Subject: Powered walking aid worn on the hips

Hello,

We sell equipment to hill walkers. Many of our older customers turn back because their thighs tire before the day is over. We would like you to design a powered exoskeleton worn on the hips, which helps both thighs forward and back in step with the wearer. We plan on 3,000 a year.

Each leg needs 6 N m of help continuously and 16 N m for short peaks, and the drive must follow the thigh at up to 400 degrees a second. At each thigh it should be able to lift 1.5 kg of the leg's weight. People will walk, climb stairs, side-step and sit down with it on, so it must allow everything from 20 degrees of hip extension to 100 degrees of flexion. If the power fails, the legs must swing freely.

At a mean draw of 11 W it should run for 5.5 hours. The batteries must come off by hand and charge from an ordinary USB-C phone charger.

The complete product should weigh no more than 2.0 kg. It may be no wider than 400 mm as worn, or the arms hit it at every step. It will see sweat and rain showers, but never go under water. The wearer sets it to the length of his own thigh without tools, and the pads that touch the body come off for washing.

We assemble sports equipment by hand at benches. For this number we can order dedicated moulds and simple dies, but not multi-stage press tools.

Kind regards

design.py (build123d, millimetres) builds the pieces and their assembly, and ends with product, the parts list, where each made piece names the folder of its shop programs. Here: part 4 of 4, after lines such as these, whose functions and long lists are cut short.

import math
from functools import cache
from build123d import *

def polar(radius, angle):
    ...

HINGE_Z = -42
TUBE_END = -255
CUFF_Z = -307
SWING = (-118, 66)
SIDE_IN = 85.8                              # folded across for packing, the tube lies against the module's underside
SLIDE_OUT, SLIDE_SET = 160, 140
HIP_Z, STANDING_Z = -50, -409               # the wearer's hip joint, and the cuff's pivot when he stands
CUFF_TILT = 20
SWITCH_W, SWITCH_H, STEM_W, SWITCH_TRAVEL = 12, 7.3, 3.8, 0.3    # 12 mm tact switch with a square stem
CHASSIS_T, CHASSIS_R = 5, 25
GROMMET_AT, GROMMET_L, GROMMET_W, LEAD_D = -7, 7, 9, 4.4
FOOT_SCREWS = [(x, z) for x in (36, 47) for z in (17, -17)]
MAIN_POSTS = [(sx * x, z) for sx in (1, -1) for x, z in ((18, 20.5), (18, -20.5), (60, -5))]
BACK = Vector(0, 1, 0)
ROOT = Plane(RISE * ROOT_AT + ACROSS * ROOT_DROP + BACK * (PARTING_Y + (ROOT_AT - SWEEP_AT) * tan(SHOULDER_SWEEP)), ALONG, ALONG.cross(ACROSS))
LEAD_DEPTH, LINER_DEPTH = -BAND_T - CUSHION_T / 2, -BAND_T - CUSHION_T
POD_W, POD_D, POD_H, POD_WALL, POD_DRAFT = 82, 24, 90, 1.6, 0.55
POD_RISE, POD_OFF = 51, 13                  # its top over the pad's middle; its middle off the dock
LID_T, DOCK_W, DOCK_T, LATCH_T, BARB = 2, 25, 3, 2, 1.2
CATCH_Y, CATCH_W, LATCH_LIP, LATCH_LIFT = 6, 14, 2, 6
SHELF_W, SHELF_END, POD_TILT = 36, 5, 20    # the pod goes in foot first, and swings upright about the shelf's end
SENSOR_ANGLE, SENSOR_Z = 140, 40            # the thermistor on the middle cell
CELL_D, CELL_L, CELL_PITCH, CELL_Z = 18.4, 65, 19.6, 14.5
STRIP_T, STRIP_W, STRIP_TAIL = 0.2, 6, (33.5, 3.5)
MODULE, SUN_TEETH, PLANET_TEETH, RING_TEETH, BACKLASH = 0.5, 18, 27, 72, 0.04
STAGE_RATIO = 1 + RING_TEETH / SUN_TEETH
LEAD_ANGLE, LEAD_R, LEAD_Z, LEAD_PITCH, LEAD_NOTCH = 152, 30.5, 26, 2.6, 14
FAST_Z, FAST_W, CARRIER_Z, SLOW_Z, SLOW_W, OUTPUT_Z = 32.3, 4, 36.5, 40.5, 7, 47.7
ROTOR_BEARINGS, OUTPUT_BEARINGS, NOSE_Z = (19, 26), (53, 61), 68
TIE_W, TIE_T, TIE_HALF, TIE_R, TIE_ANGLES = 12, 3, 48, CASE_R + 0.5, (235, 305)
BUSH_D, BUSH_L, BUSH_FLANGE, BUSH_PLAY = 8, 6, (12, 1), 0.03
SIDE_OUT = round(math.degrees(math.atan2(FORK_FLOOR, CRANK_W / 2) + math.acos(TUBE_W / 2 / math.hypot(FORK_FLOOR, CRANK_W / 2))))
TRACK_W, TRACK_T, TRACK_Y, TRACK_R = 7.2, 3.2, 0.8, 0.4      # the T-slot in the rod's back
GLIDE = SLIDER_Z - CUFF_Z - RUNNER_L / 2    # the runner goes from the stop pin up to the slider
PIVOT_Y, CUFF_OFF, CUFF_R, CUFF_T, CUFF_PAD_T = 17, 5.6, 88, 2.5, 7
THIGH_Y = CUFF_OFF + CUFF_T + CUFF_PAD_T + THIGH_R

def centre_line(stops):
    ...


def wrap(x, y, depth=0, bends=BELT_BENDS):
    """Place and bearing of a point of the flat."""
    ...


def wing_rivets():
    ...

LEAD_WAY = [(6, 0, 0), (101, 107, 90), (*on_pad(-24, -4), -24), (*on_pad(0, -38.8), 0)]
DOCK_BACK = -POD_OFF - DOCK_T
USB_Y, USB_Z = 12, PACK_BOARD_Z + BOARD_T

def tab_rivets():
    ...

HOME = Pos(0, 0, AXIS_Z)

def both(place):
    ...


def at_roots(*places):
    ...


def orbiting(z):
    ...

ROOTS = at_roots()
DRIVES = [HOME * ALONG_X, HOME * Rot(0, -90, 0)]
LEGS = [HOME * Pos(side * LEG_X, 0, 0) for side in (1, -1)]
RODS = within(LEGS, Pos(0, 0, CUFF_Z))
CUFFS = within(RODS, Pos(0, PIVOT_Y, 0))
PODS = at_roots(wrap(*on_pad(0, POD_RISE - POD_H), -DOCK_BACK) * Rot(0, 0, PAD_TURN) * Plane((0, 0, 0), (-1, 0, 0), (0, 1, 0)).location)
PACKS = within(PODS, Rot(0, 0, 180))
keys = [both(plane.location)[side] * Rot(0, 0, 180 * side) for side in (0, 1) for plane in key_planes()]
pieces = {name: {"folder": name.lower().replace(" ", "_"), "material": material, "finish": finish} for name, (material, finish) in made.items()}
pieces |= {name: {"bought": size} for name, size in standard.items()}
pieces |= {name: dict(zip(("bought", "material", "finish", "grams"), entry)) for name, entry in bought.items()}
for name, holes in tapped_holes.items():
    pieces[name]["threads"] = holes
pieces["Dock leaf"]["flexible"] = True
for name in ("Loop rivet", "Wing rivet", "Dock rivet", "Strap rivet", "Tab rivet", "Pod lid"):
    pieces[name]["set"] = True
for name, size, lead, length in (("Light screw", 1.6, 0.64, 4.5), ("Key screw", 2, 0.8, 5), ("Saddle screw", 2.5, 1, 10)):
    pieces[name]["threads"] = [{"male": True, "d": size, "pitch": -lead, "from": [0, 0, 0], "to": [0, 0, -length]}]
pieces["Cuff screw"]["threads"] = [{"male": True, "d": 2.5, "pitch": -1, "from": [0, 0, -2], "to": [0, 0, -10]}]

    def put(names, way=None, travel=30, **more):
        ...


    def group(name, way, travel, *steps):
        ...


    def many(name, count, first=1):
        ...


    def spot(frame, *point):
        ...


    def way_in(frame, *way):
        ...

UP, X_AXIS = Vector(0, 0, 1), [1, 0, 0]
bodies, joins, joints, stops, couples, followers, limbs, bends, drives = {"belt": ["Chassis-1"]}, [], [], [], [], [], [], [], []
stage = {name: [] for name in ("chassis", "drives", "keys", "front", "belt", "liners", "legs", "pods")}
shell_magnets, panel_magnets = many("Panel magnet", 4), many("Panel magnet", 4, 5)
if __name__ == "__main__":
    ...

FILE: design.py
    for s, side in enumerate(("right", "left")):
        def one(name):
            return f"{side.title()} {name}-1" if name.islower() else f"{name}-{s + 1}"

        def each(name, count):
            return many(name, count, s * count + 1)

        def join(how, *pairs):
            for first, second in pairs:
                first, second = ([one(x)] if isinstance(x, str) else x for x in (first, second))
                joins.extend([a, b, how] for a, b in zip(first, second * len(first)))

        out, axis_at = way_in(DRIVES[s], 0, 0, 1), spot(DRIVES[s], 0, 0, OUTPUT_BEARINGS[1])
        off, along = way_in(ROOTS[s], 0, 0, 1), way_in(ROOTS[s], 1 - 2 * s, 0, 0)
        pod_out, pod_up = way_in(PODS[s], 0, 1, 0), way_in(PODS[s], 0, 0, 1)
        crank, carrier, rotor, strut, rod, runner, cuff, swing = (f"{side} {name}" for name in ("crank", "carrier", "rotor", "strut", "rod", "runner", "cuff", "swing"))
        output_rings, rotor_rings = (list(map(list, zip(each(f"{name} bearing inner", 2), each(f"{name} bearing outer", 2)))) for name in ("Output", "Rotor"))
        cells, cell_rings, holders, links, tabs = each("Cell", 3), each("Cell ring", 3), each("Cell holder", 2), each("Link strip", 2), each("Strap tab", 2)
        side_range = [[-SIDE_OUT, SIDE_IN], [-SIDE_IN, SIDE_OUT]][s]

        bodies[crank] = [*map(one, ("Crank", "Crank screw", "Output carrier", "Output magnet", "Bearing spacer")), *each("Hinge bush", 2), *each("Slow pin", 3), *each("Output bearing inner", 2)]
        bodies[carrier] = [one("First carrier"), one("Sun"), *each("Fast pin", 3), each("Thrust washer", 2)[1]]
        bodies[rotor] = [*map(one, ("Rotor", "Rotor shaft", "Rotor magnet", "Magnet holder")), *each("Rotor bearing inner", 2)]
        bodies[strut] = [*map(one, ("Strut tube", "Hinge lug", "Hinge pin", "Collar", "Rod guide", "Rod wiper")), *each("Set screw", 2)]
        bodies[rod] = [*map(one, ("Slide rod", "Slider", "Slider pin", "Rod cap", "Stop pin"))]
        bodies[runner] = [one("Cuff runner")]
        bodies[cuff] = [*map(one, ("Cuff shell", "Cuff mount", "Cuff pin", "Cuff pad", "Thigh strap")), *each("Cuff screw", 4), *tabs, *each("Tab rivet", 4), *each("Tab patch", 2), *each("Strap ring", 2), *each("Hook tape", 2)]
        joints += [
            {"name": swing, "type": "hinge", "on": "belt", "moves": crank, "at": axis_at, "axis": X_AXIS, "range": SWING},
            {"name": f"{side} side", "type": "hinge", "on": crank, "moves": strut, "at": spot(LEGS[s], 0, 0, HINGE_Z), "axis": list(BACK), "range": side_range, "holds_by": "load",
             "after": {f"{('left', 'right')[s]} swing": -90}},      # the other strut is raised out of its way
            # The telescope sets the length for the wearer, and under load it binds; the runner takes the travel of each stride.
            {"name": f"{side} slide", "type": "slide", "on": strut, "moves": rod, "at": spot(LEGS[s], 0, 0, TUBE_END), "axis": list(-UP), "range": [0, SLIDE_OUT], "holds_by": [one("Rod wiper"), one("Slide rod")]},
            {"name": f"{side} glide", "type": "slide", "on": rod, "moves": runner, "at": spot(RODS[s], 0, TRACK_Y, 0), "axis": list(-UP), "range": [-GLIDE, 0], "holds_by": "load",
             "after": {f"{side} slide": SLIDE_OUT}},
            {"name": f"{side} tilt", "type": "hinge", "on": runner, "moves": cuff, "at": spot(CUFFS[s], 0, 0, 0), "axis": X_AXIS, "range": [-CUFF_TILT, CUFF_TILT], "holds_by": [one("Cuff runner"), one("Cuff pin")]},
            {"name": carrier, "type": "hinge", "on": "belt", "moves": carrier, "at": spot(DRIVES[s], 0, 0, CARRIER_Z), "axis": X_AXIS},
            {"name": rotor, "type": "hinge", "on": "belt", "moves": rotor, "at": spot(DRIVES[s], 0, 0, ROTOR_BEARINGS[1]), "axis": X_AXIS}]
        couples += [{"follows": carrier, "drive": swing, "ratio": STAGE_RATIO, "between": [one("Sun"), each("Slow planet", 3)[0]], "planet": True},
                    {"follows": rotor, "drive": carrier, "ratio": STAGE_RATIO, "between": [one("Rotor shaft"), each("Fast planet", 3)[0]], "planet": True}]
        for wheel, liner, z, parent, lead in (("Fast planet", "Planet bush", FAST_Z, carrier, carrier), ("Slow planet", "Needle bearing", SLOW_Z, crank, swing)):
            for k, members in enumerate(zip(each(wheel, 3), each(liner, 3))):
                name = f"{side} {wheel.lower()} {k + 1}"
                bodies[name] = list(members)
                joints.append({"name": name, "type": "hinge", "on": parent, "moves": name, "at": spot(orbiting(z)[3 * s + k], 0, 0, 2), "axis": X_AXIS})
                couples.append({"follows": name, "drive": lead, "ratio": -RING_TEETH / PLANET_TEETH, "between": [members[0], one("Ring gear")], "planet": True})
        stops += [{"joint": f"{side} {name}", "at": at, "between": pair} for name, at, pair in (
            ("side", side_range[s], [one("Strut tube"), one("Crank")]), ("side", side_range[1 - s], [one("Strut tube"), "Front shell-1"]),
            ("slide", SLIDE_OUT, [one("Slider"), one("Rod guide")]), ("slide", 0, [one("Slider"), one("Hinge lug")]),
            ("glide", 0, [one("Cuff runner"), one("Stop pin")]), ("glide", -GLIDE, [one("Cuff runner"), one("Slider")]),
            ("tilt", CUFF_TILT, [one("Cuff mount"), one("Cuff runner")]), ("tilt", -CUFF_TILT, [one("Cuff mount"), one("Cuff runner")]))]
        for level, place, key, stem, switch in zip(("upper", "lower"), keys[2 * s:], each("Key", 2), each("Switch stem", 2), each("Switch", 2)):
            cap = f"{side} {level} key"
            bodies[cap] = [key, stem]
            joints.append({"name": cap, "type": "slide", "on": "belt", "moves": cap, "at": spot(place, 0, 0, 2.5), "axis": list(way_in(place, 0, 0, -1)), "range": [0, SWITCH_TRAVEL], "holds_by": [stem, switch]})
            stops += [{"joint": cap, "at": at, "between": [stem, switch]} for at in (0, SWITCH_TRAVEL)]
            stage["front"].append(put(key, way_in(place, 0, 0, 1), 10))
        pod, latch = f"{side} pack", f"{side} latch"
        bodies[pod] = [*map(one, ("Pod case", "Pod lid", "Pack board", "Pack contacts", "Contact gasket", "USB socket", "USB gasket", "Light pipe", "Cell thermistor")), *cells, *cell_rings, *holders, *links, *each("End strip", 2)]
        limbs.append({"name": latch, "of": one("Dock"), "box": [[-DOCK_W, 0.1 - POD_OFF, POD_H - 5], [DOCK_W, POD_D, POD_H + 2]],
                      "at": spot(PODS[s], 0, -POD_OFF, POD_H - 1), "axis": list(way_in(PODS[s], 1, 0, 0)), "range": [0, LATCH_LIFT]})
        tilt = {"at": spot(PODS[s], 0, SHELF_END, -0.2), "axis": list(way_in(PODS[s], -1, 0, 0))}
        # The toes hold its foot and the latch its top; unlatched, it tilts out into the hand and lifts off the shelf.
        joints.append({"name": pod, "type": "hinge", "on": "belt", "moves": pod, **tilt, "range": [0, POD_TILT], "lifts_off": True, "after": {latch: LATCH_LIFT}, "holds_by": "hand"})
        stops.append({"joint": pod, "at": 0, "between": [one("Pod lid"), one("Dock")]})
        bends += [[leaf, one(name)] for leaf in each("Dock leaf", 4) for name in ("Pack contacts", "Pod lid")]
        # 2.7 A rated and 7.1 A peak at 0.1 N m/A, through 25 to 1 at 90%; 21.6 V turn the output at 495 degrees a second without load
        drives.append({"joint": swing, "by": [one("Stator"), one("Rotor")], "rated": 6, "peak": 16, "speed": 400, "brake": False})

        join("press", ("Ring gear", "Gear housing"), ("Ring pin", "Gear housing"), (each("Output bearing outer", 2), "Gear housing"), (each("Output bearing inner", 2), "Output carrier"),
             (each("Rotor bearing outer", 2), "Stator plate"), ("Motor case", "Stator plate"), ("Crank", "Output carrier"), ("Hinge pin", "Hinge lug"), ("Hinge pin", "Strut tube"),
             ("Sun", "First carrier"), (each("Fast pin", 3), "First carrier"), (each("Slow pin", 3), "Output carrier"), (each("Planet bush", 3), each("Fast planet", 3)),
             ("Output seal", "Gear housing"), (each("Hinge bush", 2), "Crank"), (each("Tie pin", 4), "Gear housing"), ("Slider pin", "Slide rod"), ("Stop pin", "Slide rod"),
             ("Cuff pin", "Cuff mount"), (each("Clinch nut", 2), ["Chassis-1"]), ("Dock contacts", "Dock"), (each("Key", 2), each("Switch stem", 2)), ("Light pipe", "Pod lid"))
        join("snap", ("Lead grommet", ["Chassis-1"]))
        join("glue", (each("Rotor bearing inner", 2), "Rotor shaft"), ("Rotor", "Rotor shaft"))      # retaining compound, cured under 10 N of preload
        join("glue", ("Stator", "Stator plate"), ("Rotor magnet", "Rotor shaft"), ("Magnet holder", "Rotor shaft"), ("Output magnet", "Output carrier"), ("Hinge lug", "Strut tube"),
             ("Rod cap", "Slide rod"), ("Loop seal", "Harness loop"), ("Cell thermistor", cells[1:2]))
        join("glue", (cell_rings, cells))      # self-adhesive
        join("glue", ("wing panel", "wing"))      # elastic adhesive over the whole pocket
        join("glue", ("Cuff pad", "Cuff shell"), ("Hip pad", ["Rear shell-1"]), ("liner", "cushion"))      # hook and loop: they peel off for washing
        join("sew", ("cushion", "band"), (each("Tab patch", 2), tabs), (each("Strap ring", 2), tabs), (each("Hook tape", 2), "Thigh strap"))      # the patch's seam shuts the tab round its ring
        join("tie", (each("Thigh strap", 1) * 2, each("Strap ring", 2)))      # taken round each ring's bar, and made fast by its hook tape
        join("solder", (each("Switch", 2), each("Key board", 2)), ("Pack contacts", "Pack board"), ("USB socket", "Pack board"))
        join("weld", ("Pod case", "Pod lid"))      # by ultrasound
        join("weld", (cells[:2], links[:1]), (cells[1:], links[1:]), (each("End strip", 2), cells[::-2]))

        stage["chassis"] += [put(each("Clinch nut", 2), -off, 10), put(one("Harness loop"), off, 10), put(one("Loop rivet"), off, 10), put(one("Loop seal"), off, 10), put(one("Lead grommet"), -off, 10)]
        stage["drives"] += group(
            f"{side} actuator", BACK if s else None, 70, put(one("Gear housing")), put(output_rings[0], -out, 35), put(one("Bearing spacer"), out, 15), put(output_rings[1], out, 15),
            group(f"{side} output", -out, 40, put(one("Output carrier")), put(each("Slow pin", 3), -out, 15), put(one("Output magnet"), out, 20)),
            put(one("Ring gear"), -out, 25), put(one("Ring pin"), BACK, 10), put(each("Needle bearing", 3), -out, 25), put(each("Slow planet", 3), -out, 25), put(each("Thrust washer", 2)[1], -out, 15),
            group(f"{side} first stage", -out, 25, put(one("First carrier")), put(one("Sun"), out, 15), put(each("Fast pin", 3), -out, 15)),
            *(group(f"{side} bushed planet {k + 1}", -out, 15, put(wheel), put(bush, -out, 10)) for k, (wheel, bush) in enumerate(zip(each("Fast planet", 3), each("Planet bush", 3)))),
            put(each("Thrust washer", 2)[0], -out, 10),
            group(f"{side} spindle", -out, 25, put(one("Stator plate")), put(rotor_rings[0], -out, 10), put(rotor_rings[1], out, 10), put(one("Rotor shaft"), out, 25)),
            put(each("Plate screw", 4), -out, 25), put(one("Stator"), -out, 20), put(one("Rotor"), -out, 20), put(one("Magnet holder"), -out, 10), put(one("Rotor magnet"), -out, 10),
            put(one("Motor case"), -out, 25), put(one("Driver board"), -out, 10), put(each("Driver screw", 3), -out, 10))
        for k, angle in enumerate(TIE_ANGLES):      # the bars are pinned first, with both feet on a flat fixture; the chassis' holes take up what is left
            way = way_in(DRIVES[s], *polar(1, angle), 0)
            stage["drives"] += [put(names, way, 15) for names in (f"Tie bar-{k + 1}", each("Tie pin", 4)[2 * k:2 * k + 2], each("Tie screw", 2)[k])[s:]]
        mounted = [put(one("key saddle"))]
        for k, (place, card, *unit) in enumerate(zip(keys[2 * s:], each("Key board", 2), each("Switch", 2), each("Switch stem", 2))):
            way = way_in(place, 0, 0, 1)
            mounted += [*group(f"{side} switch {k + 1}", way, 10, put(card), put(unit, way, 5)), put(each("Key screw", 4)[2 * k:2 * k + 2], way, 10)]
        stage["keys"] += [*group(f"{side} switches", off, 25, mounted), put(each("Saddle screw", 2), -off, 15)]
        stage["belt"] += [
            put(one("shoulder cap"), along, 35),
            *group(f"{side} band", along, 40, put(one("stay")), put(one("wing"), off, 60), put(one("band"), -off, 20),
                   *(put(rivet, way_in(place, 0, 0, 1), 12) for rivet, place in zip(each("Wing rivet", 4), at_roots(*wing_rivets())[4 * s:])),
                   put(one("wing panel"), off, 60), put(one("Dock"), pod_out, 15), put(each("Dock rivet", 4), pod_out, 30),
                   put(one("Waist strap"), in_place="threaded"), put(each("Strap washer", 3), pod_out, 10), put(each("Strap rivet", 3), pod_out, 10)),
            put(one("root plate"), off, 15, path=[list(along * 1.4), list(off * 15)]),
            put(each("Root sleeve", 2), off, 10), put(each("Root screw", 2), off, 15), put([one("Dock contacts"), *each("Dock leaf", 4)], -pod_out, 30)]
        stage["liners"] += [*(put(one(layer), -(off + pod_out).normalized(), 60) for layer in ("cushion", "liner")), put(one("Hip pad"), -off, 20)]
        stage["legs"] += [
            put(one("Output seal"), out, 45),
            *group(f"{side} bushed crank", out, 55, put(one("Crank")), *(put(bush, -UP, 25, path=[list(way * (BUSH_L + 1)), list(-UP * 25)]) for bush, way in zip(each("Hinge bush", 2), (BACK, -BACK)))),
            put(one("Crank screw"), out, 70),
            *group(f"{side} strut", -UP, 30, put(one("Strut tube")), put(one("Hinge lug"), UP, 30),
                   group(f"{side} inner rod", -UP, 215, put(one("Slide rod")), put(one("Slider"), UP, 35), put(one("Slider pin"), out, 20)),
                   put(one("Rod guide"), -UP, 100), put(one("Rod wiper"), -UP, 90), put(one("Collar"), -UP, 90), *(put(name, (way, 0, 0), 10) for name, way in zip(each("Set screw", 2), (1, -1))),
                   put(one("Cuff runner"), -UP, 40), put(one("Stop pin"), out, 15), put(one("Rod cap"), -UP, 12)),
            put(one("Hinge pin"), -BACK, 35),
            *group(f"{side} thigh plate", BACK, 30, put(one("Cuff shell")), put(one("Cuff mount"), -BACK, 10), put(each("Cuff screw", 4), BACK, 20), put(each("Strap ring", 2), -BACK, 30), put(tabs, in_place="threaded"),
                   *(put(rivet, way_in(place, 0, 0, 1), 10) for rivet, place in zip(each("Tab rivet", 4), tab_rivets())),
                   put(each("Tab patch", 2), -BACK, 30), put(one("Cuff pad"), BACK, 40)),
            put(one("Cuff pin"), X_AXIS, 70),
            {"group": f"{side} sewn strap", "steps": [put(one("Thigh strap")), put(each("Hook tape", 2), UP, 55)]}, put(f"@{side} sewn strap", in_place="threaded")]
        stage["pods"] += group(
            f"{side} pod", pod_out, 35, put(one("Pod lid")), put(one("Light pipe"), pod_up, 10),
            group(f"{side} protection", pod_up, 15, put(one("Pack board")), put(one("Pack contacts"), -pod_up, 10), put(one("USB socket"), pod_up, 10),
                  put(one("Contact gasket"), -pod_up, 10), put(one("USB gasket"), -pod_out, 10)),
            group(f"{side} cells", pod_up, 15, put(holders[0]),
                  *(group(f"{side} cell {k + 1}", pod_up, 15, put(cells[k]), put(cell_rings[k], way, 10)) for k, way in enumerate((pod_up, -pod_up, pod_up))),
                  put(holders[1], pod_up, 15), put(one("Cell thermistor"), way_in(PACKS[s], 0, 1, 0), 15),
                  *(put([link, end], way, 15) for link, end, way in zip(links, each("End strip", 2), (pod_up, -pod_up)))),
            put(one("Pod case"), pod_up, 95))
        stage["pods"][-1]["turn"] = tilt | {"angle": POD_TILT}

    joins += [[name, "Chassis-1", "press"] for name in many("Standoff", len(MAIN_POSTS))] + [[name, "Rear shell-1", "press"] for name in many("Insert", 4)]
    for fixed, carried in zip(shell_magnets, panel_magnets):
        joins += [[fixed, "Front shell-1", "glue"], [carried, "Front panel-1", "glue"], [carried, fixed, "magnet"]]
    joins += [["Light trim-1", "Front shell-1", "glue"],
              ["Waist strap-1", "Buckle socket-1", "tie"], ["Waist strap-2", "Buckle plug-1", "tie"],      # reeved round the bars of the ladder locks, which set the belt's length
              ["Belly pad-1", "Rear shell-1", "glue"]]      # hook and loop
    order = [put("Chassis-1"), put(many("Standoff", len(MAIN_POSTS)), -BACK, 10), *stage["chassis"],
             *group("drive unit", -BACK, 70, stage["drives"]), put(many("Foot screw", 2 * len(FOOT_SCREWS)), BACK, 15),
             put("Main board-1", BACK, 60), put(many("Board screw", len(MAIN_POSTS)), BACK, 10), *stage["keys"],
             *group("rear cover", BACK, 70, put("Rear shell-1"), put(many("Insert", 4), -BACK, 10)),
             *group("front cover", -BACK, 110, put("Front shell-1"), put("Light window-1", BACK, 60), put("Light board-1", BACK, 60), put(many("Light screw", 2), BACK, 60), put("Light trim-1", -BACK, 10),
                    put(shell_magnets, -BACK, 20)),
             put(many("Shell screw", 4), -BACK, 70), *stage["front"], *group("face panel", -BACK, 50, put("Front panel-1"), put(panel_magnets, BACK, 20)),
             *stage["belt"], *stage["liners"], put("Belly pad-1", BACK, 20),
             put("Buckle socket-1", along="Waist strap-1"), put("Buckle plug-1", along="Waist strap-2"), *stage["legs"], *stage["pods"]]

    # Rails. VPACK: two packs of three cells in series, 21.6 V (25.2 full), 2.8 Ah. Each has a USB-C charger with a light, a slow 5 A fuse, and a protector that balances the cells,
    # trips at 7.5 A, and by the thermistor on the cells lets them charge only from 0 to 45 C. Leaves, wires and pins are doubled, 8 A in all.
    # On the main board a diode bypasses a pack that has cut out, and the controller reads each pack's voltage.
    # VDRIVE: behind the main board's slow 5 A fuse and its switch, then a slow 3 A fuse for each drive; 3.3 A rated. One drive takes 4.7 A at its peak; the controller holds the sum to 6.5 A.
    # The power key, or a watchdog on the controller, opens the switch and latches it open; held for 3 s, the key switches all off, to under 0.1 mA.
    # +3V3: a 2 A converter on the main board and on each driver.
    # Each motor and its thermistor: motor leads to its driver (8 A peak), which reads the rotor magnet and hangs on a drive bus with doubled supply pins.
    # Hip angles and trunk motion: sensors on the main board. Keys and lights: their own leads to the main board. There are no brakes and no fan.
    def socket(copy, ref, **more):
        return {"board": copy, "ref": ref, **more}

    def harness(name, after, first, last, way, wires, holds=None, **run):
        """Wires (net, first pin, last pin, kind, amps) between two ends."""
        return {"name": name, "after": after, "ends": {"a": first, "b": last}, "holds": holds or {}, "runs": [{"via": ["a", *way, "b"], **run}],
                "wires": [[net, f"a.{a}", f"b.{b}", kind, amps] for net, a, b, kind, amps in wires]}

    def pin_to_pin(*wires):
        return [(net, pin, pin, kind, amps) for pin, (net, kind, amps) in enumerate(wires, 1)]

    def signals(nets, colours):
        return [(net, f"AWG28 silicone {colour}", 0.02) for net, colour in zip(nets.split(), colours.split())]

    harnesses = [harness("Light lead", "Board screw-1", socket("Main board-1", "J7"), socket("Light board-1", "J1"),
                         [100, *(spot(HOME, 0, y, z) for y, z in ((17, -8), (16, -22), (9, -28), (2, -22), (1, -7), (-8, 0)))],
                         pin_to_pin(*signals("GND LIGHT1 LIGHT2 LIGHT3", "black white yellow green")))]
    for s, side in enumerate(("right", "left")):
        def on_belt(x, y, depth=LEAD_DEPTH):
            return both(ROOT.location * wrap(x, y, depth))[s].position

        def in_groove(share):
            return on_belt(*tuple(centre_line(LEAD_WAY) @ share)[:2])

        hand, Side = 1 - 2 * s, side.title()
        tab = DRIVES[s] * Rot(0, 0, LEAD_ANGLE) * Pos(LEAD_R, 0, LEAD_Z)
        harnesses.append(harness(
            f"{Side} motor leads", each("Driver screw", 3)[0], socket(one("Driver board"), "J2", out=list(way_in(tab, 0, 0, 1))),
            {"on": one("Stator"), "by": "lead", "at": spot(tab), "out": list(way_in(tab, 0, 0, -1)), "row": list(way_in(tab, 0, -1, 0)), "pitch": LEAD_PITCH}, [17],
            pin_to_pin(("GND", "AWG28 PTFE black", 0.01), *((phase, f"AWG22 PTFE {colour}", 2.7) for phase, colour in zip("UVW", ("yellow", "green", "blue"))), ("NTC", "AWG28 PTFE white", 0.01))))
        harnesses.append(harness(
            f"{Side} drive bus", each("Driver screw", 3)[0], socket("Main board-1", f"J{5 + s}", keyed="both sockets carry the same bus"), socket(one("Driver board"), "J1"),
            [80, *(spot(HOME, hand * 4, y, z) for y, z in ((14, 6), (15, -14), (8, -22), (1, -14), (0, -5)))],
            pin_to_pin(*[(f"VDRIVE_{Side[0]}>VDRIVE", "AWG22 silicone red", 0.9)] * 2, *[("GND", "AWG22 silicone black", 0.9)] * 2, *signals("CANH CANL", "yellow green")), cover="twisted"))
        fitted, sides = each("Saddle screw", 2)[0], dict(zip(("upper", "lower"), each("Key board", 2)))
        harnesses.append({
            "name": f"{Side} key lead", "after": fitted,
            "ends": {"a": socket("Main board-1", f"J{3 + s}"), **{end: socket(card, "J1", keyed="the short branch reaches only the upper key") for end, card in sides.items()}},
            "runs": [["a", 36, "upper"], ["a", 50, list(on_belt(-70, -4, 16)), "lower"]],
            "wires": [[net, f"a.{2 * k + pin}", f"{end}.{pin}", f"AWG30 silicone {colour}", 0.01] for k, (end, use) in enumerate(zip(sides, (("POWER", "MODE"), ("MORE", "LESS"))[s]))
                      for pin, net, colour in ((1, "GND", "black"), (2, f"{use}_KEY>KEY", ("orange", "white")[k]))]})
        holds = {f"tape{k}": {"by": "tape", "on": one("band"), "at": list(in_groove(share)), "along": list((in_groove(share + 0.01) - in_groove(share - 0.01)).normalized()), "after": one("Dock contacts")}
                 for k, share in enumerate((0.08, 0.33, 0.58, 0.8), 1)}
        holds["grommet"] = {"by": one("Lead grommet"), "at": list(on_belt(GROMMET_AT, 0, -CHASSIS_T / 2)), "along": list(way_in(ROOTS[s], hand, 0, 0))}
        minus, plus = (("MID", "VPACK"), ("GND", "MID"))[s]
        harnesses.append(harness(
            f"{Side} battery lead", fitted, socket("Main board-1", f"J{1 + s}", fitted_in_place=True),      # the grommet is threaded on before the plug's housing
            {"on": one("Dock contacts"), "by": "mould", "at": spot(PODS[s], 0, DOCK_BACK + LEAD_DEPTH, 2.7), "out": list(way_in(PODS[s], 0, 0, 1)), "row": list(way_in(PACKS[s], 1, 0, 0)),
             "pitch": 2, "after": one("Dock contacts")},
            [60, list(on_belt(-42, -1.5, 4.6)), "grommet", 37, "tape1", 75, list(in_groove(0.2)), "tape2", 75, list(in_groove(0.45)), "tape3", 65, list(in_groove(0.69)), "tape4", 60, list(in_groove(0.88))],
            [(net, a, b, f"AWG22 silicone {colour}", 1.7) for net, colour, pins in ((minus, "black", ((1, 1), (3, 2))), (plus, "red", ((2, 3), (4, 4)))) for a, b in pins], holds, cover="sleeve"))
        sensor = PACKS[s] * Rot(0, 0, SENSOR_ANGLE) * Pos(CELL_D / 2 + 0.45, 0, SENSOR_Z)
        harnesses.append(harness(
            f"{Side} thermistor leads", f"@{side} cells", socket(one("Pack board"), "J7", out=list(way_in(sensor, 0, 0, 1))),
            {"on": one("Cell thermistor"), "by": "lead", "at": spot(sensor), "out": list(way_in(sensor, 0, 0, -1)), "row": list(way_in(sensor, 0, 1, 0)), "pitch": 1.2}, [35],
            pin_to_pin(("TS", "AWG30 PTFE white", 0.001), ("B0", "AWG30 PTFE white", 0.001))))
        for k, (net, strip, (sx, sy), top, kind, amps) in enumerate((
                ("B3", each("End strip", 2)[0], (1, 1), True, "AWG20 silicone red", 3.3), ("B2", each("Link strip", 2)[1], (1, -1), False, "AWG24 silicone yellow", 0.02),
                ("B1", each("Link strip", 2)[0], (-1, -1), True, "AWG24 silicone blue", 0.02), ("B0", each("End strip", 2)[1], (-1, 1), False, "AWG20 silicone black", 3.3)), 1):
            up, z = way_in(PODS[s], 0, 0, 1), CELL_Z + (CELL_L if top else -STRIP_T)
            harnesses.append(harness(f"{Side} cell lead {net}", f"@{side} cells", socket(one("Pack board"), f"J{k}", out=list(up)),
                                     {"on": strip, "by": "solder", "at": spot(PACKS[s], sx * STRIP_TAIL[0], sy * STRIP_TAIL[1], z), "out": list(-up)}, [round(z - USB_Z - 2 + top, 1)], pin_to_pin((net, kind, amps))))

    def follow(flexion, side_swing):
        """Swing, set length, runner's travel, cuff tilt and side swing of a strut whose cuff is strapped to a thigh at that flexion of the hip."""
        hip = Vector(0, PIVOT_Y + THIGH_Y, HIP_Z)
        cuff = (Vector(0, PIVOT_Y, STANDING_Z) - hip).rotate(Axis.X, -flexion) + hip
        reach = math.sqrt(cuff.length ** 2 - PIVOT_Y ** 2)
        swing = math.degrees(math.atan2(cuff.Y, -cuff.Z) - math.atan2(PIVOT_Y, reach))
        return [round(value, 1) for value in (swing, SLIDE_SET, reach + CUFF_Z - SLIDE_SET, -flexion - swing, side_swing)]

    def stride(seconds, right, left):
        return {"move": {f"{side} {name}": value for side, leg in (("right", right), ("left", left)) for name, value in zip(("swing", "slide", "glide", "tilt", "side"), leg)}, "seconds": seconds}

    product = {
        "name": "Hip-worn walking exoskeleton", "yearly": 3000, "pieces": pieces, "bodies": bodies, "joins": joins, "joints": joints, "stops": stops, "couples": couples,
        "followers": followers, "limbs": limbs, "bends": bends, "drives": drives, "order": order, "harnesses": harnesses,
        "stands": False,
        # It carries nothing; this is the share of a thigh's weight that a cuff lifts with the rod right out
        "tools": [{"on": f"Cuff shell-{s + 1}", "at": spot(cuff, 0, CUFF_OFF, 0), "payload_kg": 1.5} for s, cuff in enumerate(CUFFS)],
        "show": [{"move": {"right upper key": SWITCH_TRAVEL}, "seconds": 0.15}, {"move": {"right upper key": 0}, "seconds": 0.15},
                 stride(0.6, follow(0, 0), follow(0, 0)), stride(0.6, follow(32, -4), follow(-20, -3)), stride(1, follow(-20, 3), follow(32, 4)),
                 stride(1.1, follow(65, -5), follow(-5, -3)), stride(1.1, follow(-5, 3), follow(65, 5)),
                 stride(1.1, follow(95, -10), follow(95, 10)), stride(1.1, [0] * 5, [0] * 5)],
        "spec": {"grams": 2000, "volts": 21.6, "watts": 11, "run_hours": 5.5,
                 "loads": [{"joint": f"{side} swing", "newton_metres": 16} for side in ("right", "left")]}}
